We run our own fleet of warehouse guided vehicles and repair them ourselves. Each is driven and steered by two wheels turning at different speeds, and we need a new planetary drive wheel module: wheel, gear, servo motor, brake and encoder in one unit.

1. Volume is 400 modules a year, at a price of about 1,800 euros each.
2. The wheel is 220 mm in diameter and carries 800 kg on smooth indoor concrete.
3. The motor gives 1,570 W at 3,000 rpm from 48 V. Our drives supply 39 A continuously and 117 A for a few seconds, and are set for 16:1 overall.
4. At the wheel we need 65 N m for an hour, 225 N m for a few seconds, and 1.9 m/s.
5. With power off, the wheel must hold 1,500 N at the tread. 24 V is available to release it.
6. For docking, lost motion at the tread stays under 1 mm, with at least 100,000 counts per wheel turn.
7. The module hangs under a rail 70 mm wide, whose lower face is 199 mm above the floor. Four M12 screws come down through the rail, 160 mm apart along travel and 45 mm along the axle. Two 10 mm locating pins stand 160 mm apart on the middle line. Beside the rail the vehicle is open to 240 mm above the floor.
8. Length along the axle is at most 325 mm, and mass at most 30 kg, so that two people can fit it.
9. It works in dust and on wet-mopped floors, at 0 to 40 °C.
10. We must be able to change a worn wheel without opening the gears, and to change the motor with the module still on the rail and its wheel on.
11. The maker should be a drive builder with its own machining, gear cutting and assembly, and regular suppliers of castings, forgings, extrusions, sheet metal, plastics, rubber, heat treatment, coatings and electronics.

# The design

**What the wheel has to carry**

800 kg is 7,850 N, upward at the tyre's centre. The peak torque of 225 N m is 225 / 0.11 = 2,045 N at the tread. I also allow a side scrub of a fifth of the load, 1,570 N, when the vehicle turns on the spot.

Stations below run along the axle from the bracket's wheel-side face, positive toward the motor.

**Fitting everything into 325 mm**

A reducer standing behind the wheel is easy to build, but it adds about 80 mm and hangs the tyre outside its bearings. I put the output stage and main bearings inside the hub instead. The module then runs from -102 to 191, which is 293 mm.

A complete motor with a coupling loses for the same reason: a jaw coupling for 15 N m is some 60 mm long. I buy a frameless motor and build its housing. The stator reaches 22.5 mm into the bracket, and the first sun is keyed straight onto the motor shaft.

**Two stages of 4:1**

One planetary stage of 16:1 needs planets seven times the size of the sun, and three of those overlap. Two equal stages work: 24-tooth suns and planets in 72-tooth rings give 1 + 72/24 = 4 each. Module 1.25 puts the planets 30 mm from the axle.

At peak, each output pin carries 225 / (3 × 0.030) = 2,500 N and each mesh half of that. Over 25 mm of face, tooth bending is 1,250 / (25 × 1.25 × 0.34) = 118 MPa. The first stage carries a quarter of the torque on 13 mm of face.

The price decides how the gears are made. Suns and planets are 16MnCr5, hobbed and case hardened, with flanks left as hobbed. The rings are broached in tempered 42CrMo4 and not hardened afterwards, so they need no tooth grinding. Their flank pressure is the limit of this gear: I estimate 560 MPa at peak against about 750 allowed, still to be proved by test.

Planets run on HK1212 needle bearings over hard 12 mm pins of 100Cr6, between spring-steel washers. The second sun has a tight spline in the first carrier. That pair floats 0.5 mm between a small pilot bearing and a bronze thrust ring.

**Bearings on both sides of the load**

The output carrier is one piece of 42CrMo4. It runs in a 90 x 125 taper roller bearing and an 80 x 110 angular contact ball bearing, back to back. Their middles are 48.5 mm apart and the tyre's centre lies 12.5 mm inside the front one. The front takes 7,850 × 36 / 48.5 = 5.8 kN and the rear 2.0 kN. Side scrub adds a couple of 1,570 × 110 / 48.5 = 3.6 kN, so the front may see 9.4 kN and the rear 5.6 kN.

A shim, ground to a step gauged on each unit, sets the preload. An M80 x 1.5 locknut clamps it.

The 110 mm bearing cannot pass first-stage teeth of 87.5 mm bore. The first stage therefore has its own ring, clamped between reducer housing and bracket.

**Wheel and tread**

The hub is sand-cast ductile iron, because turning this deep cup from solid wastes most of the bar. It sits on a 50 mm pilot with six M8 screws and three 6 mm dowels. If the dowels alone took the peak torque, each would see 2.1 kN, or 74 MPa in shear.

The tread is hot-cast polyurethane rubber, 93 Shore A, 22.5 mm thick. It is bonded to the rim and keyed in six grooves. Peak torque loads the bond with 0.06 MPa averaged round the rim, but up to 2,045 / (39 × 74) = 0.7 MPa at the contact patch, to be checked against the bond's fatigue strength.

**Bracket and mass**

The bracket is milled from 6061-T6 plate and weighs about 2.8 kg. Iron would add 4.7 kg and use up the mass margin. One 116 mm bore centres both first ring and motor. Tilting about its front edge, the bracket pulls the rear pair of M12 screws with 7,850 × 49 / 56 = 6.9 kN. Side scrub at the floor, 199 mm below the rail, adds 1,570 × 199 / 56 = 5.6 kN, which makes 6.2 kN a screw.

**Motor, brake and encoder**

65 N m at the wheel needs 65 / (16 × 0.94) = 4.3 N m, and the motor gives 5. Three times the current gives 15 N m and 225 N m at the wheel, if torque still follows current there.

The motor housing is a 6063-T6 extrusion, so lobes, ribs and screw channels need no milling. The stator is shrunk in with 0.18 mm of interference and clocked by a pin.

Holding 1,500 N needs 1,500 × 0.11 / 16 = 10.3 N m. A 12 N m spring-applied brake is 96 mm across, too large for the 75 mm rear cover. It sits inside the motor housing, on the rear shield.

A 2,500-line encoder on the motor shaft gives 2,500 × 4 × 16 = 160,000 counts a wheel turn. On the wheel itself it would need sixteen times the lines.

**Sealing and cables**

Lip seals close the output (100 mm) and the motor shaft (18 mm). O-rings seal the spigots, and a flat gasket lies under the cable box lid.

Three phase leads leave through M12 glands on top. A fourth gland carries brake and thermistor wires, and the encoder cable leaves from the box. No cable crosses a moving joint.

The glands end 12 mm below the rail's face, too little to bend a lead. The leads therefore arc up beside the rail to about 214 mm above the floor.

**Building and repairing it**

Planets go into the carrier's windows with their bearings and washers, then the pins are pressed. The carrier enters the housing from the front. Shim, rear bearing, locknut and first ring follow from the rear. The motor is closed and test-run alone, with its sun already on.

The reducer is bolted to the bracket, the first stage slides in from the rear, and the motor follows on four M5 tie screws. The wheel goes on last.

Six screws release the wheel, and the output seal stays in place. Four tie screws release the motor, which needs about 61 mm of travel to the rear. This opens the first stage's grease room, so it wants a clean cloth and a hand to keep the first stage in. The brake leaves with the motor, and a rolling vehicle would then turn the gears on that hand. The repair kit therefore has to hold two rubber wheel chocks made for wet floors, which aren't in the model yet. They are pushed against the tyre from front and back before the tie screws are loosened, and stay there until the new motor is bolted on. The reducer's own screws lie under the motor, so the motor must come off first.

**Check against the brief**

- **Price:** not costed; quotes for 400 a year are needed before release. The rings left as broached, unground flanks, cast hub and extruded housing serve it.
- **Wheel and load:** 220 mm, met. The forces above are for 800 kg; bearing life is to be worked out from the makers' ratings, then bearing life and tread wear are to be tested.
- **Supply, power and ratio:** met by the motor's rating (48 V, 39 A, 5 N m × 314 rad/s = 1,570 W) and 16:1.
- **Torque:** 75 N m against 65 by calculation; the hour at full power is to be tested for temperature. 225 N m has no margin and is to be tested; if the motor gives under 15 N m at 117 A, it needs a longer stack.
- **Speed:** met, 187.5 rpm or about 2.1 m/s on the loaded tyre, against 1.9.
- **Holding:** met, 12 × 16 / 0.11 = 1,745 N against 1,500; 24 V releases the brake.
- **Lost motion:** tooth backlash gives 0.46 mm at the tread. Play in pins and keys comes on top, so the total is to be tested.
- **Counts:** met, 160,000 against 100,000.
- **Rail and open space:** met. The 67.5 mm bracket fits the 70 mm rail at 199 mm, with screws 160 x 45 mm and pins 160 mm apart. The wheel is the highest point, at 220 mm of 240.
- **Length:** met, 293 mm of 325.
- **Mass:** estimated at 25 to 27 kg, to be weighed.
- **Dust and water:** to be tested, as are starts at 0 °C and the full-power hour at 40 °C.
- **Repairs:** met; both exchanges need only outside screws undone, and the motor its cables disconnected and the wheel chocked, with the chocks still to be supplied.
- **Maker:** met; beyond machining, gear cutting and assembly, the pieces that aren't bought ready-made need only the listed suppliers.

One weak spot lies outside the list. The point of the bracket's vee is 12 mm above the floor, and about 10 mm once the tyre is loaded. That suits smooth concrete, not ramps with sharp crests. Tread wear lowers it further, so a wear limit must be set and the buyer asked about ramps.

design.py (build123d, millimetres) builds the pieces and their assembly, and ends with product, the parts list, where each made piece names the folder of its shop programs. Its other words: bodies: what moves as one, the first standing still; joins: how the copies of a body hold; joints: a tree, each at 0 in the pose drawn; flexible: thin and springy; couples: gears, screws, belts and cables; cables: drawn only; order: each copy with the way it comes from, and how far; show: about six seconds of the product at work; stands: false if it is held, hung or bolted down; mounted: what a wall, door or bench holds; planet: wheels on a carrier; part_of: the larger machine; in_place: wound, tied or threaded where it sits; carries: the load of its use; yearly: how many are made in a year; spec: the ratings, loads, sizes and flows of such a product; drives: what moves each axis; tools: tool points with their payload. Part 1 of 3:

FILE: design.py
"""Planetary drive wheel module for guided vehicles: 220 mm wheel, 16:1, 48 V servo motor with brake and encoder."""
import math

from build123d import *


# Pieces on the axle are drawn about their z axis, with y up. A station (..._Z) is measured along the axle from the
# bracket's wheel-side face toward the motor. A corner of a half section is (radius, station), with a third size if
# it is broken: a chamfer, or a radius if negative.

# ---- Shop standards
PITCH = {2: 0.4, 3: 0.5, 4: 0.7, 5: 0.8, 8: 1.25, 12: 1.75}
TAP_DRILL = {2: 1.6, 3: 2.5, 4: 3.3, 5: 4.2, 8: 6.8, 12: 10.2}
CLEARANCE = {2: 2.2, 3: 3.4, 4: 4.5, 5: 5.5, 8: 9}
CAP_HEAD = {2: (3.8, 1.5), 3: (5.5, 2.5), 4: (7, 3), 5: (8.5, 4), 8: (13, 6)}  # ISO 4762: head, key
DRILL_POINT = 140
EDGE, LEAD_IN = 0.5, 1
SPIGOT_PLAY, COVER_PLAY, DOWEL_PLAY, SLIDE_PLAY = 0.04, 0.1, 0.1, 0.02  # all fits on the diameter
PRESS, LIGHT_PRESS, BALL_GRIP = 0.03, 0.02, 0.012  # planet pins' noses and taper cup; dowels, needle cups and taper cone; ball bearings' rings
CORD, GROOVE_WIDTH, GROOVE_DEPTH = 2, 2.7, 1.6  # O-rings, squeezed by a fifth

# ---- Wheel
WHEEL_R, WHEEL_ANGLE = 110, 47
TYRE_Z, TREAD_WIDTH, TYRE_WIDTH, TYRE_EDGE = -49, 74, 83, 2
TYRE_COMPOUND = "hot-cast polyurethane rubber, AU, 93 Shore A"  # 800 kg squash it by 1.7
RIM_R, RIM_FRONT_Z, RIM_BACK_Z = 87.5, -95.3, -4.5
RIM_GROOVES, RIM_GROOVE_PITCH, RIM_GROOVE_WIDTH, RIM_GROOVE_DEPTH = 6, 12, 5, 1.5  # they key the tread
HUB_FACE_Z, HUB_FLAT_R, HUB_CONE_R, HUB_CONE_Z = -102, 55, 85, -97.5
HUB_ROOM_R, HUB_FILLET = 78, 4
PILOT_R, WHEEL_BOLT_R, WHEEL_BOLTS, WHEEL_BOLT, WHEEL_SINK_D, WHEEL_SINK = 25, 36, 6, 8, 15, 9
WHEEL_DOWELS, WHEEL_DOWEL_D, WHEEL_DOWEL_L, WHEEL_DOWEL_DEPTH = 3, 6, 16, 9
WHEEL_BOLT_ANGLE, WHEEL_DOWEL_ANGLE = 30, 60  # clear of the planet pins' knock-out holes
CENTRE_HOLE_R = 2.5

# ---- Gears: two stages of 4:1
MODULE, SUN_TEETH, PLANET_TEETH, PLANETS, PRESSURE_ANGLE, BACKLASH = 1.25, 24, 24, 3, 20, 0.05
RING_TEETH = SUN_TEETH + 2 * PLANET_TEETH
STAGE = 1 + RING_TEETH / SUN_TEETH
PLANET_RATIO = -RING_TEETH / PLANET_TEETH  # a planet on its carrier
ORBIT_R = MODULE * (SUN_TEETH + PLANET_TEETH) / 2
GEAR_TIP_R, RING_TIP_R = MODULE * (SUN_TEETH / 2 + 1), MODULE * (RING_TEETH / 2 - 1)
SPLINE_MODULE, SPLINE_TEETH, SPLINE_GRIP = 1, 22, 0.04  # tight on its tips
SPLINE_TIP_R, SPLINE_BORE_R = SPLINE_MODULE * (SPLINE_TEETH / 2 + 1), SPLINE_MODULE * (SPLINE_TEETH / 2 - 1)
PIN_D, NEEDLE_OD, NEEDLE_L = 12, 18, 12  # HK1212
# A pin slides through the carrier's rear plate and the planet; only its nose is pressed, up to its shoulder.
PIN_PLAY, PIN_NOSE_D, PIN_TAPER, PIN_RELIEF, KNOCK_OUT_D = 0.01, 10, (1, 0.3), (1, 0.2), 6  # taper and relief: length, depth
WASHER_D, WASHER_T, END_PLAY = 22, 1, 0.2
WASHER_RECESS_R, WASHER_RECESS = 11.3, 0.5  # each face of a planet carries its washer into the window
WINDOW_WIDTH, WINDOW_FLOOR, WINDOW_CORNER, SUN_ROOM_R = 37, 12, 4.5, 18

# ---- Output carrier and its bearings
FLANGE_Z, FLANGE_R, FLANGE_BACK_Z, WHEEL_THREAD = -88, 50, -73, 18
TAPER_BORE, TAPER_OD, TAPER_T, TAPER_CUP = 90, 125, 23, 19  # 32918
ANGULAR_BORE, ANGULAR_OD, ANGULAR_B = 80, 110, 16  # 71916 AC
PILOT_BEARING = (10, 22, 6)  # 6900
OUTPUT_SEAL = (2 * FLANGE_R, 130, 12)
CUP_Z = FLANGE_BACK_Z + TAPER_T
CAGE_R, OUTPUT_WINDOW_Z, OUTPUT_WINDOW_L = 42.5, -49, 27
# With the cone seated in its cup, the step between the carrier's and the housing's rear shoulders is gauged. The shim is ground
# from its blank to that step, less 0.02 for 1.5 kN of preload: 0.8 to 1.4, with the taper bearing's width and the growth of its fits.
SHIM_Z, SHIM_OD, SHIM_T, SHIM_BLANK = OUTPUT_WINDOW_Z + OUTPUT_WINDOW_L, 88, 1, 1.5  # drawn at its nominal size
ANGULAR_Z = SHIM_Z + SHIM_T
NUT_Z, NUT_R, NUT_L, NUT_PITCH = ANGULAR_Z + ANGULAR_B, 47.5, 7, 1.5  # M80 x 1.5
NUT_SLOTS, NUT_SLOT_WIDTH, NUT_SLOT_DEPTH, NUT_SLOT_ANGLE, NUT_SET_SCREW = 4, 8, 2.5, 45, 4
CARRIER_END_Z, RELIEF_Z, RELIEF_WIDTH, RELIEF_DEPTH = NUT_Z + NUT_L, -7.5, 3, 1.2
PILOT_BEARING_Z = OUTPUT_WINDOW_Z - PILOT_BEARING[2]
OUTPUT_NOSE_L, OUTPUT_PIN_L = 12, 62
OUTPUT_TEETH_Z, OUTPUT_TEETH_L = OUTPUT_WINDOW_Z + WASHER_T, OUTPUT_WINDOW_L - 2 * WASHER_T

# ---- Reducer housing and first ring
HOUSING_FRONT_Z, HOUSING_R, HOUSING_FLANGE_R, HOUSING_FLANGE_Z, JOINT_Z = -86.5, 71, 75, -32, -11
JOINT_SPIGOT_R, JOINT_GROOVE_Z, CUP_SHOULDER_R, ANGULAR_SHOULDER_R = 60, -9.5, 57, 51.5
REDUCER_BOLT_R, REDUCER_BOLTS, REDUCER_BOLT, REDUCER_BOLT_ANGLE, REDUCER_THREAD = 67, 8, 8, 25, 13  # turned clear of the tie screws
REDUCER_SINK_D, REDUCER_SINK = 14, 9
CLOCK_DOWEL_D, CLOCK_DOWEL_L, CLOCK_DOWEL_DEPTH = 5, 30, 10
BORE_R = 58  # through the bracket: it centres the first ring and the motor
RING_ROOM_R, RING_GROOVE_Z = 49, 4

# ---- First stage
FIRST_HUB_Z, FIRST_HUB_R, FIRST_CARRIER_Z, FIRST_CARRIER_R, FIRST_CARRIER_END_Z = -5, 16.5, 3, 42, 28
SPLINE_Z, SPLINE_END_Z, SUN_NECK_R, NECK_ROOT, SUN_SHOULDER_R = -8, 6, 8.5, 1, 6.5
FIRST_WINDOW_Z, FIRST_WINDOW_L, FIRST_PIN_L = 9, 15, 24.5
FIRST_NOSE_L = FIRST_WINDOW_Z - FIRST_CARRIER_Z
FIRST_TEETH_Z, FIRST_TEETH_L = FIRST_WINDOW_Z + WASHER_T, FIRST_WINDOW_L - 2 * WASHER_T
RING_END_Z = FIRST_TEETH_Z + FIRST_TEETH_L
SUN_BORE, SUN_HUB_R, SUN_END_Z = 14, 12, 28
STAGE_FLOAT = 0.5  # between the pilot bearing and the thrust ring
THRUST_RING_Z, THRUST_RING_R, THRUST_RING_BORE_R, THRUST_RING_T, THRUST_RING_GRIP = FIRST_CARRIER_END_Z + STAGE_FLOAT, 24, 19.5, 2.5, 0.08
SPLINE_CLIP = (22.9, 1.2, 3, 4.4, 2, 4.2)  # DIN 471, 24: groove, thickness, back, lug, hole, gap
SPLINE_CLIP_Z = FIRST_HUB_Z - SPLINE_CLIP[1]

# ---- Bracket
BRACKET_T, BRACKET_TOP, BRACKET_LENGTH, EAR_HEIGHT, EAR_EDGE, EAR_FILLET = 67.5, 89, 200, 42, 3, 8.5
BRACKET_WIDTH, BRACKET_BOTTOM, VEE_ANGLE, VEE_DISTANCE, VEE_BLEND = 160, 98, 50, 75, 20
TOP_RELIEF_WIDTH, TOP_RELIEF_DEPTH = 100, 1
CHASSIS_SPAN, CHASSIS_ROWS, CHASSIS_BOLT, CHASSIS_THREAD = 160, 45, 12, 24  # the chassis face: four M12, two 10 H7
LOCATING_D, LOCATING_DEPTH = 10, 12

# ---- Motor: a closed unit with its pinion, which comes off the bracket by the four tie screws
SHIELD_Z, SHIELD_ROOM_R, SHIELD_FLOOR_Z, SHIELD_GROOVE_Z, SHIELD_END_Z = 26.5, 44, 29, 31.5, 35.5
SHIELD_HUB_R, SHIELD_HUB_END_Z, SEAL_STOP_R, BEARING_STOP_R = 25, 56, 14.5, 18.5  # a sleeve passes the seal's stop to the inner ring
SHIELD_SCREW_R, SHIELD_SCREWS, SHIELD_SCREW, SHIELD_THREAD = 54, 6, 3, 7.5
INPUT_SEAL, INPUT_SEAL_Z = (18, 35, 7), THRUST_RING_Z + THRUST_RING_T  # its land clears the bearing's bore
FRONT_BEARING, FRONT_BEARING_Z = (20, 42, 12), 40  # 6004 2Z C3
REAR_BEARING, REAR_BEARING_Z = (15, 35, 11), 131  # 6202 2Z C3: the brake passes over it
BORE_CLIP = (44.5, 1.75, 4.1, 5.9, 2.5, 7.1)  # DIN 472, 42: groove, thickness, back, lug, hole, gap
SHAFT_CLIP = (13.4, 1, 2.1, 3.5, 1.7, 3.3)  # DIN 471, 14
BRAKE_CLIP = (19, 1.2, 2.6, 4, 2, 3.6)  # DIN 471, 20
CLIP_PLAY = 0.1
WAVE_OD, WAVE_ID, WAVE_T, WAVE_HEIGHT = 34.6, 29, 0.4, 1.7  # 3.8 high when free: it presses with 60 N
STATOR_R, STATOR_BORE_R, STACK_Z, STACK_L, END_WINDING, SLOTS = 54, 35, 45, 40, 8, 12  # the winding ends in front of the glands
WINDING_R, WINDING_BORE_R, AIR_GAP, POLES, MAGNET_T, ROTOR_SEAT_R = 49, 37, 0.6, 10, 4, 15
SHAFT_START_Z, SHAFT_STEP_R, ROTOR_SEAT_Z, COLLAR_R, COLLAR_L = 7, 13, 57.5, 18, 4
SUN_KEY, SUN_KEY_Z = (5, 14, 3, 2.3), 19  # DIN 6885: width, length, depth in the shaft and in the hub
BRAKE_KEY = (6, 14, 3.5, 2.8)
MOTOR_R, MOTOR_SIDE, MOTOR_TOP, LOBE_OUT, LOBE_IN, LOBE_EDGE, LOBE_ROOT = 62, 62.5, 64, 40, 26, 2, 1.5
RIB_PITCH, RIB_GROOVE_R, FACE_GROOVES, FACE_GROOVE_AT, NOTCH_GROOVES, NOTCH_GROOVE_AT = 2.2, 0.55, 4, 32.5, 5, 54.5
MOTOR_NOSE_Z, MOTOR_END_Z = 30, 133
NOSE_BORE_R, MOTOR_BORE_R = 50.5, 57  # the stator comes from the rear with its leads behind it; the wide bore is the wiring room
STATOR_GRIP, ROTOR_GRIP, NOSE_PLAY, NOSE_GROOVE_Z = 0.18, 0.04, 0.3, 62  # the shrunk stator stays tight in the hot housing, and takes half of the nose's play
STATOR_PIN_D, STATOR_PIN_L, STATOR_PIN_Z = 4, 10, 81  # in the underside: it clocks the stator at the mouth of its seat and backs up the shrink fit
STATOR_KEYWAY, KEYWAY_PLAY, KEYWAY_FLARE = 2.5, 0.1, 2
TIE_AT, TIES, TIE_SCREW, TIE_THREAD = (35, 56), 4, 5, 12.5
TIE_CHANNEL_D = 6  # the screws' ways through the housing stay as extruded
TIE_WASHER, TIE_SPRING = (5.3, 10, 1), (5.1, 8.8, 1.6)  # ISO 7089 and DIN 7980: bore, outside, thickness
GLAND_Z, GLAND_PITCH, BRAKE_GLAND_Z = 97, 24, 116
GLAND_THREAD, GLAND_THREAD_PITCH, GLAND_THREAD_L, GLAND_AF, GLAND_HEX, GLAND_HEIGHT = 12, 1.5, 10, 14, 3.5, 13  # the long thread lines the outer holes
LABEL_Z, LABEL_L, LABEL_WIDTH, LABEL_T, LABEL_CORNER = 87, 35, 31, 0.2, 2.5

# ---- Rear shield, brake and encoder
REAR_T, REAR_PROUD, REAR_ROOT, REAR_EDGE = 6, 0.4, 3.5, 0.8
REAR_FACE_Z = MOTOR_END_Z + REAR_T
END_SCREW, END_THREAD, END_SINK_D, END_SINK = 3, 8.5, 6, 3.3  # two sunk screws keep the motor shut without its tie screws
END_DOWEL_D, END_DOWEL_L, END_DOWEL_DEPTH = 4, 10, 6
REAR_SPIGOT_Z, REAR_GROOVE_Z, BOSS_R, BOSS_GROOVE_Z, BOSS_END_Z, BOSS_BORE_R = 127, 129, 34.5, 145, 151, 13
BOSS_SCREW_R, BRAKE_SCREWS, BRAKE_SCREW, BRAKE_SCREW_ANGLE, TETHER_SCREW, TETHER_THREAD = 29, 3, 4, 30, 3, 6.5
BRAKE_R, BRAKE_Z, BRAKE_END_Z, BRAKE_FLANGE, BRAKE_DISC, BRAKE_PLATE, BRAKE_GAP = 48, 103, 130, 3, 3.5, 3.5, 0.2
BRAKE_ROOM_R, BRAKE_POST_R, BRAKE_POST_D, BRAKE_THREAD = 22.5, 43, 7, 11
BRAKE_BORE, BRAKE_HUB_Z, BRAKE_HUB_L = 20, 100, 16  # the hub is fast between shoulder and circlip; the disc floats on it, 6 either way
HUB_MODULE, HUB_TEETH, HUB_PLAY = 2, 20, 0.1  # the hub's stub spline
BRAKE_KEY_Z, BRAKE_CLIP_Z = BRAKE_HUB_Z + BRAKE_HUB_L / 2, BRAKE_HUB_Z + BRAKE_HUB_L
ENCODER_R, ENCODER_Z, ENCODER_L, ENCODER_BORE, ENCODER_HUB_R, ENCODER_SEAT_L = 24, 153, 25, 9, 7, 15
ENCODER_WEB, ENCODER_SCREW, ENCODER_THREAD = 4, 4, 10
TETHER_T, TETHER_WIDTH, TETHER_EAR, TETHER_FOOT_D = 0.3, 4.5, 8, 4  # a spring ring: it follows the shaft's length with about 4 N a mm
TETHER_ROOM_R, TETHER_ROOM = 25, 1.5  # the recess that the ring spans
SHAFT_END_Z = ENCODER_Z + ENCODER_SEAT_L - 0.3

# ---- Rear cover and cable box
COVER_R, COVER_END_Z, COVER_WALL = 37.5, 186, 3
COVER_BOSS_R, COVER_BOSS_Z, COVER_BOSS_EDGE, COVER_RECESS_R = 26, 191, 2, 22
COVER_EARS, COVER_EAR_R, COVER_EAR_ANGLE, COVER_EAR_WIDTH, COVER_EAR_T, COVER_EAR_ROOT, COVER_SCREW = 3, 46, 57, 10, 5, 4.5, 3
COVER_THREAD = 6  # blind, because it lies outside the cover's O-ring
BOX_WIDTH, BOX_TOP, BOX_STEP = 37, 52, 40
BOX_ROOT = 6.5  # blend into the round
BOX_Z = COVER_END_Z - BOX_WIDTH / 2
BOX_ROOM, BOX_POST_R, BOX_CORNER, BOX_LEDGE, BOX_CHANNEL, BOX_CHANNEL_DEPTH, LEAD_SLOT = 30, 4, 2.7, 6, 15, 8, 6
LID_WIDTH, LID_HEIGHT, LID_CORNER, LID_WALL, LID_POST_R, GASKET_T, GASKET_GAP = 35, 16.5, 2, 2.5, 5.5, 0.5, 0.4
LID_SCREW, LID_SCREW_PITCH, LID_SINK_R, LID_SINK, LID_THREAD = 3, 28, 3.6, 3.5, 8
BUSH_D, BUSH_HEIGHT, BUSH_FLANGE_D, BUSH_L = 8, 7.5, 10.5, 5
BOARD_SIZE, BOARD_T, BOARD_CORNER, BOARD_SCREW, BOARD_SCREW_PITCH, BOARD_THREAD, SOCKET_AT = (18, 28), 1.6, 2, 2, 22, 5.5, 4.5

# ---- Cables
LEAD_D, RIBBON_T, PAIR_T = 5, 1, 1.6
PAIR_PLUG, PAIR_SOCKET, PAIR_PLUG_DEPTH, PAIR_PLUG_GRIP = (6, 4, 10), (7.8, 5.8, 8), 6, 3  # two-pole plugs inside the motor: width, thickness, length
LUG_RING, LUG_HOLE, LUG_T, LUG_REACH, LUG_BARREL_D, LUG_BARREL_L = 12, 6.4, 1, 26, 7, 13
PLUG_D, PLUG_L, PLUG_NUT_D, PLUG_NUT_L, PLUG_GRIP = 12, 36, 14.5, 11, 8  # M12 circular plug


def o_ring_groove(bore_r, station, play=SPIGOT_PLAY):
    """Corners of a groove in the spigot for this bore, in the order of rising stations."""
    radius, floor = spigot(bore_r, play), bore_r - GROOVE_DEPTH
    return [(radius, station), (floor, station), (floor, station + GROOVE_WIDTH), (radius, station + GROOVE_WIDTH)]


def clip_groove(radius, clip, station):
    """Corners of the groove for a shaft's circlip that bears on a face at this station."""
    start = station - clip[1] - CLIP_PLAY
    return [(radius, start), (clip[0] / 2, start), (clip[0] / 2, station), (radius, station)]


def spigot(bore_r, play=SPIGOT_PLAY):
    return bore_r - play / 2


def seat(outside, grip):
    return (outside - grip) / 2


def journal(bore, grip):
    return (bore + grip) / 2


# ---- Seats and journals
CUP_SEAT_R, CONE_JOURNAL_R, NEEDLE_SEAT_R = seat(TAPER_OD, PRESS), journal(TAPER_BORE, LIGHT_PRESS), seat(NEEDLE_OD, LIGHT_PRESS)
ANGULAR_SEAT_R, PILOT_SEAT_R, FRONT_SEAT_R = (seat(outside, BALL_GRIP) for outside in (ANGULAR_OD, PILOT_BEARING[1], FRONT_BEARING[1]))
ANGULAR_JOURNAL_R, FRONT_JOURNAL_R, REAR_JOURNAL_R = (journal(bore, BALL_GRIP) for bore in (ANGULAR_BORE, FRONT_BEARING[0], REAR_BEARING[0]))
PIN_R, PIN_NOSE_R, SEAL_LAND_R = spigot(PIN_D / 2, PIN_PLAY), journal(PIN_NOSE_D, PRESS), INPUT_SEAL[0] / 2
PILOT_JOURNAL_R, SUN_JOURNAL_R, BRAKE_JOURNAL_R, ENCODER_JOURNAL_R = (spigot(bore / 2, SLIDE_PLAY) for bore in (PILOT_BEARING[0], SUN_BORE, BRAKE_BORE, ENCODER_BORE))
REAR_SEAT_R = seat(REAR_BEARING[1], -SLIDE_PLAY)  # the ring floats on its wave washer
STATOR_SEAT_R, ROTOR_JOURNAL_R, NOSE_R = seat(2 * STATOR_R, STATOR_GRIP), journal(2 * ROTOR_SEAT_R, ROTOR_GRIP), spigot(BORE_R, NOSE_PLAY)
WHEEL_DOWEL_HOLE, CLOCK_DOWEL_HOLE, STATOR_PIN_HOLE, END_DOWEL_HOLE = (diameter - LIGHT_PRESS for diameter in (WHEEL_DOWEL_D, CLOCK_DOWEL_D, STATOR_PIN_D, END_DOWEL_D))

# ---- Half sections: ..._OUT and ..._IN both run toward the motor
RIM_GROOVE_Z = [TYRE_Z + RIM_GROOVE_PITCH * (k - (RIM_GROOVES - 1) / 2) - RIM_GROOVE_WIDTH / 2 for k in range(RIM_GROOVES)]
RIM_KEYING = [(RIM_R - deep * RIM_GROOVE_DEPTH, z + far * RIM_GROOVE_WIDTH) for z in RIM_GROOVE_Z for deep, far in ((0, 0), (1, 0), (1, 1), (0, 1))]
HUB_OUT = [(HUB_FLAT_R, HUB_FACE_Z), (HUB_CONE_R, HUB_CONE_Z), (HUB_CONE_R, RIM_FRONT_Z), (RIM_R, RIM_FRONT_Z, LEAD_IN), *RIM_KEYING, (RIM_R, RIM_BACK_Z, LEAD_IN)]
HUB_IN = [(PILOT_R, HUB_FACE_Z, LEAD_IN), (PILOT_R, FLANGE_Z, LEAD_IN), (HUB_ROOM_R, FLANGE_Z, -HUB_FILLET), (HUB_ROOM_R, RIM_BACK_Z, LEAD_IN)]
TYRE_SECTION = [(RIM_R, TYRE_Z - TYRE_WIDTH / 2), (WHEEL_R, TYRE_Z - TREAD_WIDTH / 2, -TYRE_EDGE), (WHEEL_R, TYRE_Z + TREAD_WIDTH / 2, -TYRE_EDGE), (RIM_R, TYRE_Z + TYRE_WIDTH / 2)]
CARRIER_OUT = [(spigot(PILOT_R), HUB_FACE_Z, EDGE), (spigot(PILOT_R), FLANGE_Z), (FLANGE_R - 0.6, FLANGE_Z), (FLANGE_R, FLANGE_Z + 2), (FLANGE_R, FLANGE_BACK_Z, EDGE),
               (CONE_JOURNAL_R, FLANGE_BACK_Z), (CONE_JOURNAL_R, CUP_Z - 1, LEAD_IN), (CAGE_R, CUP_Z - 1), (CAGE_R, SHIM_Z, EDGE), (ANGULAR_JOURNAL_R, SHIM_Z),
               (ANGULAR_JOURNAL_R, RELIEF_Z), (ANGULAR_BORE / 2 - RELIEF_DEPTH, RELIEF_Z), (ANGULAR_BORE / 2 - RELIEF_DEPTH, RELIEF_Z + RELIEF_WIDTH),
               (ANGULAR_BORE / 2, RELIEF_Z + RELIEF_WIDTH), (ANGULAR_BORE / 2, CARRIER_END_Z, LEAD_IN)]
CARRIER_IN = [(0, PILOT_BEARING_Z - 2), (PILOT_BEARING[1] / 2 - 1.5, PILOT_BEARING_Z - 2), (PILOT_BEARING[1] / 2 - 1.5, PILOT_BEARING_Z), (PILOT_SEAT_R, PILOT_BEARING_Z),
              (PILOT_SEAT_R, OUTPUT_WINDOW_Z, EDGE), (SUN_ROOM_R, OUTPUT_WINDOW_Z), (SUN_ROOM_R, CARRIER_END_Z, LEAD_IN)]
NUT_OUT = [(NUT_R, 0, EDGE), (NUT_R, NUT_L, EDGE)]
NUT_IN = [(ANGULAR_BORE / 2, 0, EDGE), (ANGULAR_BORE / 2, NUT_L, EDGE)]
HOUSING_OUT = [(HOUSING_R, HOUSING_FRONT_Z, LEAD_IN), (HOUSING_R, HOUSING_FLANGE_Z - 4), (HOUSING_FLANGE_R, HOUSING_FLANGE_Z), (HOUSING_FLANGE_R, JOINT_Z, EDGE),
               (spigot(JOINT_SPIGOT_R), JOINT_Z), *o_ring_groove(JOINT_SPIGOT_R, JOINT_GROOVE_Z), (spigot(JOINT_SPIGOT_R), NUT_Z, EDGE)]
HOUSING_IN = [(OUTPUT_SEAL[1] / 2, HOUSING_FRONT_Z, LEAD_IN), (OUTPUT_SEAL[1] / 2, HOUSING_FRONT_Z + OUTPUT_SEAL[2]), (CUP_SEAT_R, HOUSING_FRONT_Z + OUTPUT_SEAL[2], EDGE),
              (CUP_SEAT_R, CUP_Z), (CUP_SHOULDER_R, CUP_Z), (CUP_SHOULDER_R, OUTPUT_TEETH_Z), (RING_TIP_R, OUTPUT_TEETH_Z, EDGE), (RING_TIP_R, OUTPUT_TEETH_Z + OUTPUT_TEETH_L, EDGE),
              (ANGULAR_SHOULDER_R, OUTPUT_TEETH_Z + OUTPUT_TEETH_L), (ANGULAR_SHOULDER_R, ANGULAR_Z), (ANGULAR_SEAT_R, ANGULAR_Z), (ANGULAR_SEAT_R, NUT_Z, EDGE)]
RING_OUT = [(HOUSING_FLANGE_R, JOINT_Z, EDGE), (HOUSING_FLANGE_R, 0, EDGE), (spigot(BORE_R), 0), *o_ring_groove(BORE_R, RING_GROOVE_Z), (spigot(BORE_R), RING_END_Z, LEAD_IN)]
RING_IN = [(JOINT_SPIGOT_R, JOINT_Z, LEAD_IN), (JOINT_SPIGOT_R, NUT_Z + 0.5), (RING_ROOM_R, NUT_Z + 0.5, EDGE), (RING_ROOM_R, FIRST_TEETH_Z), (RING_TIP_R, FIRST_TEETH_Z, EDGE),
           (RING_TIP_R, RING_END_Z, EDGE)]
SECOND_SUN_OUT = [(PILOT_JOURNAL_R, PILOT_BEARING_Z, EDGE), (PILOT_JOURNAL_R, OUTPUT_WINDOW_Z), (SUN_SHOULDER_R, OUTPUT_WINDOW_Z), (SUN_SHOULDER_R, OUTPUT_TEETH_Z),
                  (GEAR_TIP_R, OUTPUT_TEETH_Z, EDGE), (GEAR_TIP_R, OUTPUT_TEETH_Z + OUTPUT_TEETH_L, EDGE), (SUN_NECK_R, OUTPUT_TEETH_Z + OUTPUT_TEETH_L, -NECK_ROOT), (SUN_NECK_R, SPLINE_Z, -NECK_ROOT),
                  (SPLINE_TIP_R, SPLINE_Z), *clip_groove(SPLINE_TIP_R, SPLINE_CLIP, FIRST_HUB_Z), (SPLINE_TIP_R, SPLINE_END_Z, LEAD_IN)]
FIRST_CARRIER_OUT = [(FIRST_HUB_R, FIRST_HUB_Z, LEAD_IN), (FIRST_HUB_R, FIRST_CARRIER_Z), (FIRST_CARRIER_R, FIRST_CARRIER_Z, EDGE), (FIRST_CARRIER_R, FIRST_CARRIER_END_Z, EDGE)]
FIRST_CARRIER_IN = [(SPLINE_BORE_R, FIRST_HUB_Z, EDGE), (SPLINE_BORE_R, SPLINE_END_Z), (SUN_ROOM_R, SPLINE_END_Z), (SUN_ROOM_R, FIRST_CARRIER_END_Z, EDGE)]
FIRST_SUN_OUT = [(GEAR_TIP_R, FIRST_TEETH_Z, EDGE), (GEAR_TIP_R, FIRST_TEETH_Z + FIRST_TEETH_L, EDGE), (SUN_HUB_R, FIRST_TEETH_Z + FIRST_TEETH_L, -NECK_ROOT), (SUN_HUB_R, SUN_END_Z, EDGE)]
FIRST_SUN_IN = [(SUN_BORE / 2, FIRST_TEETH_Z, EDGE), (SUN_BORE / 2, SUN_END_Z, EDGE)]
THRUST_RING_OUT = [(THRUST_RING_R + THRUST_RING_GRIP / 2, 0), (THRUST_RING_R + THRUST_RING_GRIP / 2, THRUST_RING_T, EDGE)]
THRUST_RING_IN = [(THRUST_RING_BORE_R, 0), (THRUST_RING_BORE_R, THRUST_RING_T)]
BORE_CLIP_Z, SHAFT_CLIP_Z = FRONT_BEARING_Z + FRONT_BEARING[2], FIRST_TEETH_Z - SHAFT_CLIP[1]
SEAL_STOP_Z, BEARING_RELIEF_Z = INPUT_SEAL_Z + INPUT_SEAL[2], FRONT_BEARING_Z - 0.5
SHIELD_OUT = [(spigot(BORE_R), SHIELD_Z, EDGE), (spigot(BORE_R), MOTOR_NOSE_Z), (spigot(NOSE_BORE_R), MOTOR_NOSE_Z), *o_ring_groove(NOSE_BORE_R, SHIELD_GROOVE_Z),
              (spigot(NOSE_BORE_R), SHIELD_END_Z, EDGE), (SHIELD_HUB_R, SHIELD_END_Z, -3), (SHIELD_HUB_R, SHIELD_HUB_END_Z, EDGE)]
SHIELD_IN = [(SHIELD_ROOM_R, SHIELD_Z, EDGE), (SHIELD_ROOM_R, SHIELD_FLOOR_Z), (THRUST_RING_R, SHIELD_FLOOR_Z, EDGE), (THRUST_RING_R, INPUT_SEAL_Z),
             (INPUT_SEAL[1] / 2, INPUT_SEAL_Z, EDGE), (INPUT_SEAL[1] / 2, SEAL_STOP_Z), (SEAL_STOP_R, SEAL_STOP_Z), (SEAL_STOP_R, BEARING_RELIEF_Z),
             (BEARING_STOP_R, BEARING_RELIEF_Z), (BEARING_STOP_R, FRONT_BEARING_Z), (FRONT_SEAT_R, FRONT_BEARING_Z),
             (FRONT_SEAT_R, BORE_CLIP_Z), (BORE_CLIP[0] / 2, BORE_CLIP_Z), (BORE_CLIP[0] / 2, BORE_CLIP_Z + BORE_CLIP[1] + CLIP_PLAY),
             (FRONT_SEAT_R, BORE_CLIP_Z + BORE_CLIP[1] + CLIP_PLAY), (FRONT_SEAT_R, SHIELD_HUB_END_Z, EDGE)]
STACK_END_Z = STACK_Z + STACK_L
WINDING_END_Z, BRAKE_CLIP_END_Z = STACK_END_Z + END_WINDING, BRAKE_CLIP_Z + BRAKE_CLIP[1] + CLIP_PLAY
WAVE_Z = REAR_BEARING_Z + REAR_BEARING[2]
SEAL_LEAD = [(SEAL_LAND_R - 0.7, SUN_END_Z), (SEAL_LAND_R, SUN_END_Z + 2)]  # tapers that lead the seal and the bearings on
FRONT_LEAD = [(SEAL_LAND_R, SEAL_STOP_Z), (FRONT_JOURNAL_R, FRONT_BEARING_Z)]
REAR_LEAD = [(REAR_JOURNAL_R, WAVE_Z), (ENCODER_HUB_R, WAVE_Z + 2)]
SHAFT_OUT = [(SUN_JOURNAL_R, SHAFT_START_Z, EDGE), *clip_groove(SUN_JOURNAL_R, SHAFT_CLIP, FIRST_TEETH_Z),
             (SUN_JOURNAL_R, SUN_END_Z), *SEAL_LEAD, *FRONT_LEAD, (FRONT_JOURNAL_R, BORE_CLIP_Z),
             (SHAFT_STEP_R, BORE_CLIP_Z, EDGE), (SHAFT_STEP_R, ROTOR_SEAT_Z), (ROTOR_JOURNAL_R, ROTOR_SEAT_Z, LEAD_IN), (ROTOR_JOURNAL_R, STACK_END_Z), (COLLAR_R, STACK_END_Z, EDGE),
             (COLLAR_R, STACK_END_Z + COLLAR_L, EDGE), (SHAFT_STEP_R, STACK_END_Z + COLLAR_L), (SHAFT_STEP_R, BRAKE_HUB_Z, EDGE), (BRAKE_JOURNAL_R, BRAKE_HUB_Z),
             *clip_groove(BRAKE_JOURNAL_R, BRAKE_CLIP, BRAKE_CLIP_END_Z),
             (BRAKE_JOURNAL_R, REAR_BEARING_Z, 0.3), (REAR_JOURNAL_R, REAR_BEARING_Z), *REAR_LEAD,
             (ENCODER_HUB_R, ENCODER_Z, EDGE), (ENCODER_JOURNAL_R, ENCODER_Z), (ENCODER_JOURNAL_R, SHAFT_END_Z, EDGE)]
MOTOR_NOSE_OUT = [(NOSE_R, MOTOR_NOSE_Z, EDGE), *o_ring_groove(BORE_R, NOSE_GROOVE_Z, NOSE_PLAY), (NOSE_R, BRACKET_T)]
MOTOR_IN = [(NOSE_BORE_R, MOTOR_NOSE_Z, LEAD_IN), (NOSE_BORE_R, STACK_Z), (STATOR_SEAT_R, STACK_Z), (STATOR_SEAT_R, STACK_END_Z + LEAD_IN, LEAD_IN),
            (MOTOR_BORE_R, STACK_END_Z + LEAD_IN), (MOTOR_BORE_R, MOTOR_END_Z, LEAD_IN)]
REAR_BLANK_R = 77
REAR_OUT = [(spigot(MOTOR_BORE_R, COVER_PLAY), REAR_SPIGOT_Z, EDGE), *o_ring_groove(MOTOR_BORE_R, REAR_GROOVE_Z, COVER_PLAY), (spigot(MOTOR_BORE_R, COVER_PLAY), MOTOR_END_Z), (REAR_BLANK_R, MOTOR_END_Z),
            (REAR_BLANK_R, REAR_FACE_Z), (spigot(BOSS_R, COVER_PLAY), REAR_FACE_Z), *o_ring_groove(BOSS_R, BOSS_GROOVE_Z, COVER_PLAY), (spigot(BOSS_R, COVER_PLAY), BOSS_END_Z, LEAD_IN)]
REAR_IN = [(BRAKE_R + 0.05, REAR_SPIGOT_Z, EDGE), (BRAKE_R + 0.05, BRAKE_END_Z), (REAR_SEAT_R, BRAKE_END_Z, EDGE), (REAR_SEAT_R, WAVE_Z + WAVE_HEIGHT),
           (BOSS_BORE_R, WAVE_Z + WAVE_HEIGHT), (BOSS_BORE_R, BOSS_END_Z - TETHER_ROOM), (TETHER_ROOM_R, BOSS_END_Z - TETHER_ROOM), (TETHER_ROOM_R, BOSS_END_Z)]


def planet_section(length):
    """Outside and inside of a planet that runs with end play between two washers this far apart; its front recess's floor lies on z = 0."""
    floor = length - END_PLAY
    front, back = -WASHER_RECESS, floor + WASHER_RECESS
    inside = [(WASHER_RECESS_R, front), (WASHER_RECESS_R, 0), (NEEDLE_SEAT_R, 0, 0.3), (NEEDLE_SEAT_R, floor, 0.3), (WASHER_RECESS_R, floor), (WASHER_RECESS_R, back)]
    return [(GEAR_TIP_R, front, EDGE), (GEAR_TIP_R, back, EDGE)], inside


def pin_section(length, nose):
    """The shoulder lies on z = 0."""
    relief = [(PIN_NOSE_R, -PIN_RELIEF[0]), (PIN_NOSE_R - PIN_RELIEF[1], -PIN_RELIEF[0]), (PIN_NOSE_R - PIN_RELIEF[1], 0)]
    return [(PIN_NOSE_R - PIN_TAPER[1], -nose), (PIN_NOSE_R, PIN_TAPER[0] - nose), *relief, (PIN_R, 0, EDGE), (PIN_R, length - nose, EDGE)]


def around(radius, count, start=0):
    """Evenly spaced places on a circle."""
    return [(radius * math.cos(a), radius * math.sin(a)) for a in (math.radians(start + 360 * k / count) for k in range(count))]


WHEEL_BOLT_AT = around(WHEEL_BOLT_R, WHEEL_BOLTS, WHEEL_BOLT_ANGLE)
WHEEL_DOWEL_AT = around(WHEEL_BOLT_R, WHEEL_DOWELS, WHEEL_DOWEL_ANGLE)
PLANET_AT = around(ORBIT_R, PLANETS)
REDUCER_BOLT_AT = around(REDUCER_BOLT_R, REDUCER_BOLTS, REDUCER_BOLT_ANGLE)
CLOCK_DOWEL_AT = [(0, REDUCER_BOLT_R)]
SHIELD_SCREW_AT = around(SHIELD_SCREW_R, SHIELD_SCREWS)
TIE_SCREW_AT = around(math.hypot(*TIE_AT), TIES, math.degrees(math.atan2(TIE_AT[1], TIE_AT[0])))
END_SCREW_AT, END_DOWEL_AT = [(-x, y) for x, y in TIE_SCREW_AT[::2]], [TIE_AT[::-1]]  # in lobes that have no tie screw
BRAKE_SCREW_AT = around(BOSS_SCREW_R, BRAKE_SCREWS, BRAKE_SCREW_ANGLE)
BRAKE_POST_AT = around(BRAKE_POST_R, BRAKE_SCREWS, BRAKE_SCREW_ANGLE)
TETHER_SCREW_AT = around(BOSS_SCREW_R, 2)
COVER_SCREW_AT = around(COVER_EAR_R, COVER_EARS, COVER_EAR_ANGLE)
LID_SCREW_AT = [(i * LID_SCREW_PITCH / 2, j * LID_SCREW_PITCH / 2) for i, j in ((1, 1), (-1, 1), (-1, -1), (1, -1))]
BOARD_SCREW_AT = [(0, j * BOARD_SCREW_PITCH / 2) for j in (1, -1)]
# On a top face a place is (station, across).
GLAND_AT = [(GLAND_Z, GLAND_PITCH), (GLAND_Z, 0), (GLAND_Z, -GLAND_PITCH), (BRAKE_GLAND_Z, 0)]
CHASSIS_BOLT_AT = [((BRACKET_T + i * CHASSIS_ROWS) / 2, j * CHASSIS_SPAN / 2) for i, j in ((1, 1), (-1, 1), (-1, -1), (1, -1))]
LOCATING_AT = [(BRACKET_T / 2, j * CHASSIS_SPAN / 2) for j in (1, -1)]


def top_face(height, station=0):
    """A face that looks up; its x runs along the axle."""
    return Plane(origin=(0, height, station), x_dir=(0, 0, 1), z_dir=(0, 1, 0))


# The sockets' mouths look up: the brake coil's lies on the brake's rim, the thermistor's on the end winding.
COIL_SOCKET = Plane(origin=(BRAKE_R + PAIR_SOCKET[1] / 2 - 0.5, PAIR_SOCKET[2] / 2, REAR_SPIGOT_Z - 6), x_dir=(0, 0, 1), z_dir=(0, 1, 0)).location
THERMISTOR_SOCKET = Plane(origin=(-(WINDING_R + WINDING_BORE_R) / 2, PAIR_SOCKET[2] / 2, WINDING_END_Z + PAIR_SOCKET[1] / 2 - 0.5), x_dir=(1, 0, 0), z_dir=(0, 1, 0)).location


def at(places, station):
    return [(x, y, station) for x, y in places]


# ---- Sketches and tools that several pieces share
def half_section(outside, inside=None):
    """The section to revolve; without an inside it reaches the axis."""
    corners = [*outside, *reversed(inside if inside is not None else [(0, outside[0][1]), (0, outside[-1][1])])]
    with BuildSketch(Plane.XZ) as section:
        Polygon(*[corner[:2] for corner in corners], align=None)
        for radius, station, size in (corner for corner in corners if len(corner) > 2):
            corner = vertices().sort_by_distance((radius, station, 0))[0]
            chamfer(corner, size) if size > 0 else fillet(corner, -size)
    return section.sketch


def mouth(diameter):
    """Chamfer at the mouth of a tapped or reamed hole."""
    return 0.2 if diameter < 3 else 0.3 if diameter < 5 else 0.5 if diameter < 10 else 0.8


def point_length(diameter):
    return diameter / 2 / math.tan(math.radians(DRILL_POINT / 2))


def drilled_depth(thread, depth):
    return depth + 3 * PITCH[thread]


def tapped_hole(thread, depth):
    """A blind tapped hole from z = 0 downward, with its chamfer and the drill's point."""
    core, deep, edge = TAP_DRILL[thread], drilled_depth(thread, depth), mouth(thread)
    with BuildPart() as hole:
        revolve(half_section([(core / 2, -deep), (core / 2, -depth), (thread / 2, -depth), (thread / 2, -edge), (thread / 2 + edge, 0)], [(0, -deep - point_length(core)), (0, 0)]), Axis.Z)
    return hole.part


def ream_drill(diameter):
    return round(diameter, 1) - 0.2


def reamed_hole(diameter, depth, chamfered=True):
    """A blind reamed hole from z = 0 downward; the drill goes 1 deeper."""
    core, edge = ream_drill(diameter), mouth(diameter)
    top = [(diameter / 2, -edge), (diameter / 2 + edge, 0)] if chamfered else [(diameter / 2, 0)]
    with BuildPart() as hole:
        revolve(half_section([(core / 2, -depth - 1), (core / 2, -depth), (diameter / 2, -depth), *top], [(0, -depth - 1 - point_length(core)), (0, 0)]), Axis.Z)
    return hole.part


def tooth_outline(module, teeth, addendum, dedendum, thinning, phase=0):
    """Involute teeth, the first centred at the angle phase; thinning is taken off each at the pitch circle."""
    pitch_r, angle = module * teeth / 2, math.radians(PRESSURE_ANGLE)
    base_r, tip_r, root_r = pitch_r * math.cos(angle), pitch_r + addendum * module, pitch_r - dedendum * module
    involute = lambda a: math.tan(a) - a
    half = lambda r: (math.pi * module / 2 - thinning) / (2 * pitch_r) + involute(angle) - involute(math.acos(min(base_r / r, 1)))
    polar = lambda r, a: (r * math.cos(a), r * math.sin(a))
    radii = [root_r + (tip_r - root_r) * k / 5 for k in range(6)]
    step = 2 * math.pi / teeth
    with BuildSketch() as outline:
        with BuildLine():
            for middle in (math.radians(phase) + k * step for k in range(teeth)):
                Spline(*[polar(r, middle - half(r)) for r in radii])
                ThreePointArc(*[polar(tip_r, middle + side * half(tip_r)) for side in (-1, 0, 1)])
                Spline(*[polar(r, middle + half(r)) for r in reversed(radii)])
                ThreePointArc(polar(root_r, middle + half(root_r)), polar(root_r, middle + step / 2), polar(root_r, middle + step - half(root_r)))
        make_face()
    return outline.sketch


def tooth_gaps(module, teeth, thinning, station):
    """What the hob takes from a blank."""
    with BuildSketch(Plane.XY.offset(station)) as gaps:
        Circle(module * (teeth / 2 + 3))
        add(tooth_outline(module, teeth, 1.1, 1.25, thinning), mode=Mode.SUBTRACT)
    return gaps.sketch


def ring_broach():
    return tooth_outline(MODULE, RING_TEETH, 1.25, 1.1, -BACKLASH, 180 / RING_TEETH)


def spline_broach():
    return tooth_outline(SPLINE_MODULE, SPLINE_TEETH, 1 - SPLINE_GRIP / 2 / SPLINE_MODULE, 1.1, 0)


def planet_window(station, length):
    """The room of the planet that stands on +x, open to the outside."""
    with BuildPart() as window:
        with BuildSketch(Plane.YZ.offset(WINDOW_FLOOR)):
            with Locations((0, station + length / 2)):
                RectangleRounded(WINDOW_WIDTH, length, WINDOW_CORNER)
        extrude(amount=CAGE_R)
    return window.part


# ---- Wheel
def make_tyre():
    with BuildPart() as tyre:
        revolve(half_section(TYRE_SECTION, RIM_KEYING), Axis.Z)
    return tyre.part


def make_wheel_hub():
    with BuildPart() as hub:
        revolve(half_section(HUB_OUT, HUB_IN), Axis.Z)
        with Locations(*[Pos(place) * Rot(180, 0, 0) for place in at(WHEEL_BOLT_AT, HUB_FACE_Z)]):
            CounterBoreHole(CLEARANCE[WHEEL_BOLT] / 2, WHEEL_SINK_D / 2, WHEEL_SINK)
        with Locations(*at(WHEEL_DOWEL_AT, FLANGE_Z)):
            CounterSinkHole((WHEEL_DOWEL_D + DOWEL_PLAY) / 2, WHEEL_DOWEL_D / 2 + EDGE, counter_sink_angle=90)
    return hub.part


# ---- Reducer
def make_output_carrier():
    with BuildPart() as carrier:
        revolve(half_section(CARRIER_OUT, [(CENTRE_HOLE_R, HUB_FACE_Z), (0, HUB_FACE_Z + CENTRE_HOLE_R), *CARRIER_IN]), Axis.Z)
        with PolarLocations(0, PLANETS):
            add(planet_window(OUTPUT_WINDOW_Z, OUTPUT_WINDOW_L), mode=Mode.SUBTRACT)
        with Locations(*at(PLANET_AT, CARRIER_END_Z)):
            CounterSinkHole(PIN_D / 2, PIN_D / 2 + EDGE, CARRIER_END_Z - SHIM_Z + 1, counter_sink_angle=90)
        with Locations(*at(PLANET_AT, OUTPUT_WINDOW_Z)):
            add(reamed_hole(PIN_NOSE_D, OUTPUT_NOSE_L + 1, chamfered=False), mode=Mode.SUBTRACT)
            Hole(KNOCK_OUT_D / 2)  # it vents the seat; the pressed nose seals it
        with Locations(*at(WHEEL_BOLT_AT, FLANGE_Z)):
            add(tapped_hole(WHEEL_BOLT, WHEEL_THREAD), rotation=(180, 0, 0), mode=Mode.SUBTRACT)
        with Locations(*at(WHEEL_DOWEL_AT, FLANGE_Z)):
            add(reamed_hole(WHEEL_DOWEL_HOLE, WHEEL_DOWEL_DEPTH), rotation=(180, 0, 0), mode=Mode.SUBTRACT)
    return carrier.part


def make_preload_shim():
    with BuildPart() as shim:
        with BuildSketch():
            Circle(SHIM_OD / 2)
            Circle(ANGULAR_BORE / 2 + 0.4, mode=Mode.SUBTRACT)
        extrude(amount=SHIM_T)
    return shim.part


def nut_slot():
    """For a hook spanner; open to the outside."""
    with BuildSketch() as slot:
        with Locations((NUT_R - NUT_SLOT_DEPTH, 0)):
            RectangleRounded(2 * NUT_SLOT_DEPTH, NUT_SLOT_WIDTH, 1.6, align=(Align.MIN, Align.CENTER))
    return slot.sketch


def make_locknut():
    with BuildPart() as nut:
        revolve(half_section(NUT_OUT, NUT_IN), Axis.Z)
        with BuildSketch():
            with PolarLocations(0, NUT_SLOTS, NUT_SLOT_ANGLE):
                add(nut_slot())
        extrude(amount=NUT_L, mode=Mode.SUBTRACT)
        with BuildSketch(Plane.YZ):
            with Locations((0, NUT_L / 2)):
                Circle(NUT_SET_SCREW / 2)
        extrude(amount=NUT_R, mode=Mode.SUBTRACT)
    return nut.part


def make_reducer_housing():
    with BuildPart() as housing:
        revolve(half_section(HOUSING_OUT, HOUSING_IN), Axis.Z)
        extrude(Pos(0, 0, OUTPUT_TEETH_Z) * ring_broach(), OUTPUT_TEETH_L, mode=Mode.SUBTRACT)
        with Locations(*at(REDUCER_BOLT_AT, JOINT_Z)):
            add(tapped_hole(REDUCER_BOLT, REDUCER_THREAD), mode=Mode.SUBTRACT)
        with Locations(*at(CLOCK_DOWEL_AT, JOINT_Z)):
            add(reamed_hole(CLOCK_DOWEL_HOLE, CLOCK_DOWEL_DEPTH), mode=Mode.SUBTRACT)
    return housing.part


def make_first_ring():
    with BuildPart() as ring:
        revolve(half_section(RING_OUT, RING_IN), Axis.Z)
        extrude(Pos(0, 0, FIRST_TEETH_Z) * ring_broach(), FIRST_TEETH_L, mode=Mode.SUBTRACT)
        with Locations(*REDUCER_BOLT_AT):
            Hole(CLEARANCE[REDUCER_BOLT] / 2)
        with Locations(*CLOCK_DOWEL_AT):
            Hole(CLOCK_DOWEL_D / 2 + 0.1)
    return ring.part


def planet(length):
    with BuildPart() as gear:
        revolve(half_section(*planet_section(length)), Axis.Z)
        extrude(tooth_gaps(MODULE, PLANET_TEETH, BACKLASH, -WASHER_RECESS), length + 2 * WASHER_RECESS, mode=Mode.SUBTRACT)
    return gear.part


def make_output_planet():
    return planet(OUTPUT_TEETH_L)


def make_first_planet():
    return planet(FIRST_TEETH_L)


def make_output_pin():
    with BuildPart() as pin:
        revolve(half_section(pin_section(OUTPUT_PIN_L, OUTPUT_NOSE_L)), Axis.Z)
    return pin.part


def make_first_pin():
    with BuildPart() as pin:
        revolve(half_section(pin_section(FIRST_PIN_L, FIRST_NOSE_L)), Axis.Z)
    return pin.part


def make_thrust_washer():
    with BuildPart() as washer:
        with BuildSketch():
            Circle(WASHER_D / 2)
            Circle(PIN_D / 2 + 0.15, mode=Mode.SUBTRACT)
        extrude(amount=WASHER_T)
    return washer.part


def make_second_sun():
    with BuildPart() as sun:
        revolve(half_section(SECOND_SUN_OUT), Axis.Z)
        extrude(tooth_gaps(MODULE, SUN_TEETH, BACKLASH, OUTPUT_TEETH_Z), OUTPUT_TEETH_L, mode=Mode.SUBTRACT)
        extrude(tooth_gaps(SPLINE_MODULE, SPLINE_TEETH, 0, SPLINE_Z), SPLINE_END_Z - SPLINE_Z, mode=Mode.SUBTRACT)
    return sun.part


def make_first_carrier():
    with BuildPart() as carrier:
        revolve(half_section(FIRST_CARRIER_OUT, FIRST_CARRIER_IN), Axis.Z)
        extrude(Pos(0, 0, FIRST_HUB_Z) * spline_broach(), SPLINE_END_Z - FIRST_HUB_Z, mode=Mode.SUBTRACT)
        with PolarLocations(0, PLANETS):
            add(planet_window(FIRST_WINDOW_Z, FIRST_WINDOW_L), mode=Mode.SUBTRACT)
        with Locations(*at(PLANET_AT, FIRST_CARRIER_END_Z)):
            CounterSinkHole(PIN_D / 2, PIN_D / 2 + EDGE, FIRST_CARRIER_END_Z - FIRST_TEETH_Z, counter_sink_angle=90)
            Hole(PIN_NOSE_D / 2)
    return carrier.part

def make_first_sun():
    with BuildPart() as sun:
        revolve(half_section(FIRST_SUN_OUT, FIRST_SUN_IN), Axis.Z)
        extrude(tooth_gaps(MODULE, SUN_TEETH, BACKLASH, FIRST_TEETH_Z), FIRST_TEETH_L, mode=Mode.SUBTRACT)
        with BuildSketch(Plane.XY.offset(FIRST_TEETH_Z)):
            Rectangle(SUN_BORE / 2 + SUN_KEY[3], SUN_KEY[0], align=(Align.MIN, Align.CENTER))
        extrude(amount=SUN_END_Z - FIRST_TEETH_Z, mode=Mode.SUBTRACT)
    return sun.part


def make_thrust_ring():
    with BuildPart() as ring:
        revolve(half_section(THRUST_RING_OUT, THRUST_RING_IN), Axis.Z)
    return ring.part


# ---- Bracket
def bracket_outline():
    sine, cosine = math.sin(math.radians(VEE_ANGLE)), math.cos(math.radians(VEE_ANGLE))
    ear, knee = BRACKET_TOP - EAR_HEIGHT, (BRACKET_WIDTH / 2 * sine - VEE_DISTANCE) / cosine
    side = [((VEE_DISTANCE - BRACKET_BOTTOM * cosine) / sine, -BRACKET_BOTTOM), (BRACKET_WIDTH / 2, knee), (BRACKET_WIDTH / 2, ear), (BRACKET_LENGTH / 2, ear), (BRACKET_LENGTH / 2, BRACKET_TOP)]
    with BuildSketch() as outline:
        Polygon(*side, *[(-x, y) for x, y in reversed(side)], align=None)
        for (x, y), radius in zip(side[1:4], (VEE_BLEND, EAR_FILLET, EAR_EDGE)):
            fillet([vertices().sort_by_distance((way * x, y, 0))[0] for way in (1, -1)], radius)
    return outline.sketch


def make_bracket():
    with BuildPart() as bracket:
        extrude(bracket_outline(), BRACKET_T)
        chamfer(faces().filter_by(Axis.Z).edges(), EDGE)
        revolve(half_section([(BORE_R + LEAD_IN, 0), (BORE_R, LEAD_IN), (BORE_R, BRACKET_T - LEAD_IN), (BORE_R + LEAD_IN, BRACKET_T)]), Axis.Z, mode=Mode.SUBTRACT)
        with BuildSketch(top_face(BRACKET_TOP, BRACKET_T / 2)):  # only the two end pads touch the chassis
            Rectangle(BRACKET_T, TOP_RELIEF_WIDTH)
        extrude(amount=-TOP_RELIEF_DEPTH, mode=Mode.SUBTRACT)
        with Locations(top_face(BRACKET_TOP)):
            with Locations(*CHASSIS_BOLT_AT):
                add(tapped_hole(CHASSIS_BOLT, CHASSIS_THREAD), mode=Mode.SUBTRACT)
            with Locations(*LOCATING_AT):
                add(reamed_hole(LOCATING_D, LOCATING_DEPTH), mode=Mode.SUBTRACT)
        with Locations(*at(REDUCER_BOLT_AT, BRACKET_T)):
            CounterBoreHole(CLEARANCE[REDUCER_BOLT] / 2, REDUCER_SINK_D / 2, REDUCER_SINK)
        with Locations(*at(TIE_SCREW_AT, BRACKET_T)):
            add(tapped_hole(TIE_SCREW, TIE_THREAD), mode=Mode.SUBTRACT)
        with Locations(*CLOCK_DOWEL_AT):
            add(reamed_hole(CLOCK_DOWEL_D + DOWEL_PLAY, CLOCK_DOWEL_DEPTH), rotation=(180, 0, 0), mode=Mode.SUBTRACT)
    return bracket.part


# ---- Motor
def make_front_shield():
    with BuildPart() as shield:
        revolve(half_section(SHIELD_OUT, SHIELD_IN), Axis.Z)
        with Locations(*at(SHIELD_SCREW_AT, MOTOR_NOSE_Z)):
            Hole(CLEARANCE[SHIELD_SCREW] / 2)
    return shield.part


def keyway_floor(key, station, diameter):
    width, length, depth, _ = key
    with BuildSketch(Plane.YZ.offset(diameter / 2 - depth)) as floor:
        with Locations((0, station)):
            SlotOverall(length, width, rotation=90)
    return floor.sketch


def make_motor_shaft():
    with BuildPart() as shaft:
        revolve(half_section(SHAFT_OUT, [(CENTRE_HOLE_R, SHAFT_START_Z), (0, SHAFT_START_Z + CENTRE_HOLE_R), (0, SHAFT_END_Z)]), Axis.Z)
        for key, station, diameter in ((SUN_KEY, SUN_KEY_Z, SUN_BORE), (BRAKE_KEY, BRAKE_KEY_Z, BRAKE_BORE)):
            extrude(keyway_floor(key, station, diameter), key[0], mode=Mode.SUBTRACT)
        with Locations((0, 0, SHAFT_END_Z)):
            add(tapped_hole(ENCODER_SCREW, ENCODER_THREAD), mode=Mode.SUBTRACT)
    return shaft.part


def motor_profile(bore_r):
    """The extrusion: a round with a ribbed lobe each side of every corner, and a flat top for the glands."""
    lobe, middle = LOBE_OUT - LOBE_IN, (LOBE_OUT + LOBE_IN) / 2
    with BuildSketch() as profile:
        Circle(MOTOR_R)
        with Locations((0, middle), (0, -middle)):
            RectangleRounded(2 * MOTOR_SIDE, lobe, LOBE_EDGE)
        with Locations((middle, 0), (-middle, 0)):
            RectangleRounded(lobe, MOTOR_SIDE, LOBE_EDGE, align=(Align.CENTER, Align.MAX))
        RectangleRounded(2 * LOBE_OUT, MOTOR_TOP, LOBE_EDGE, align=(Align.CENTER, Align.MIN))
        fillet([v for v in vertices() if abs(math.hypot(v.X, v.Y) - MOTOR_R) < 0.01 and min(abs(v.X), abs(v.Y)) > 1], LOBE_ROOT)
        row = lambda centre, count: [centre + RIB_PITCH * (k - (count - 1) / 2) for k in range(count)]
        grooves = [(i * MOTOR_SIDE, j * t) for t in row(FACE_GROOVE_AT, FACE_GROOVES) for i in (1, -1) for j in (1, -1)]
        grooves += [(i * t, -MOTOR_SIDE) for t in row(FACE_GROOVE_AT, FACE_GROOVES) for i in (1, -1)]
        grooves += [place for t in row(NOTCH_GROOVE_AT, NOTCH_GROOVES) for i in (1, -1) for j in (1, -1) for place in ((i * t, j * LOBE_OUT), (i * LOBE_OUT, j * t))]
        with Locations(*grooves):
            Circle(RIB_GROOVE_R, mode=Mode.SUBTRACT)
        with Locations(*TIE_SCREW_AT):
            Circle(TIE_CHANNEL_D / 2, mode=Mode.SUBTRACT)
        Circle(bore_r, mode=Mode.SUBTRACT)
    return profile.sketch


def make_motor_housing():
    with BuildPart() as housing:
        extrude(Pos(0, 0, BRACKET_T) * motor_profile(NOSE_BORE_R), MOTOR_END_Z - BRACKET_T)
        revolve(half_section(MOTOR_NOSE_OUT), Axis.Z)
        bore = [(NOSE_BORE_R + LEAD_IN, MOTOR_NOSE_Z), (NOSE_BORE_R, MOTOR_NOSE_Z + LEAD_IN), *MOTOR_IN[1:-1], (MOTOR_BORE_R, MOTOR_END_Z - LEAD_IN), (MOTOR_BORE_R + LEAD_IN, MOTOR_END_Z)]
        revolve(half_section(bore), Axis.Z, mode=Mode.SUBTRACT)
        with BuildSketch(top_face(MOTOR_TOP)):
            with Locations(*GLAND_AT):
                Circle(GLAND_THREAD / 2)
        extrude(amount=-MOTOR_TOP / 2, mode=Mode.SUBTRACT)
        with BuildSketch(top_face(0, STATOR_PIN_Z)):
            Circle(STATOR_PIN_HOLE / 2)
        extrude(amount=-MOTOR_TOP, mode=Mode.SUBTRACT)
        with Locations(*at(SHIELD_SCREW_AT, MOTOR_NOSE_Z)):
            add(tapped_hole(SHIELD_SCREW, SHIELD_THREAD), rotation=(180, 0, 0), mode=Mode.SUBTRACT)
        with Locations(*at(END_SCREW_AT, MOTOR_END_Z)):
            add(tapped_hole(END_SCREW, END_THREAD), mode=Mode.SUBTRACT)
        with Locations(*at(END_DOWEL_AT, MOTOR_END_Z)):
            add(reamed_hole(END_DOWEL_HOLE, END_DOWEL_DEPTH), mode=Mode.SUBTRACT)
    return housing.part


def rear_outline():
    side, lobe = MOTOR_SIDE + REAR_PROUD, LOBE_OUT + REAR_PROUD
    with BuildSketch() as outline:
        RectangleRounded(2 * side, 2 * lobe, LOBE_EDGE)
        with Locations((0, (MOTOR_TOP - MOTOR_SIDE) / 2)):
            RectangleRounded(2 * lobe, MOTOR_TOP + REAR_PROUD + side, LOBE_EDGE)
        Circle(MOTOR_R + REAR_PROUD)
        fillet([v for v in vertices() if abs(math.hypot(v.X, v.Y) - MOTOR_R - REAR_PROUD) < 0.01], REAR_ROOT)
    return outline.sketch
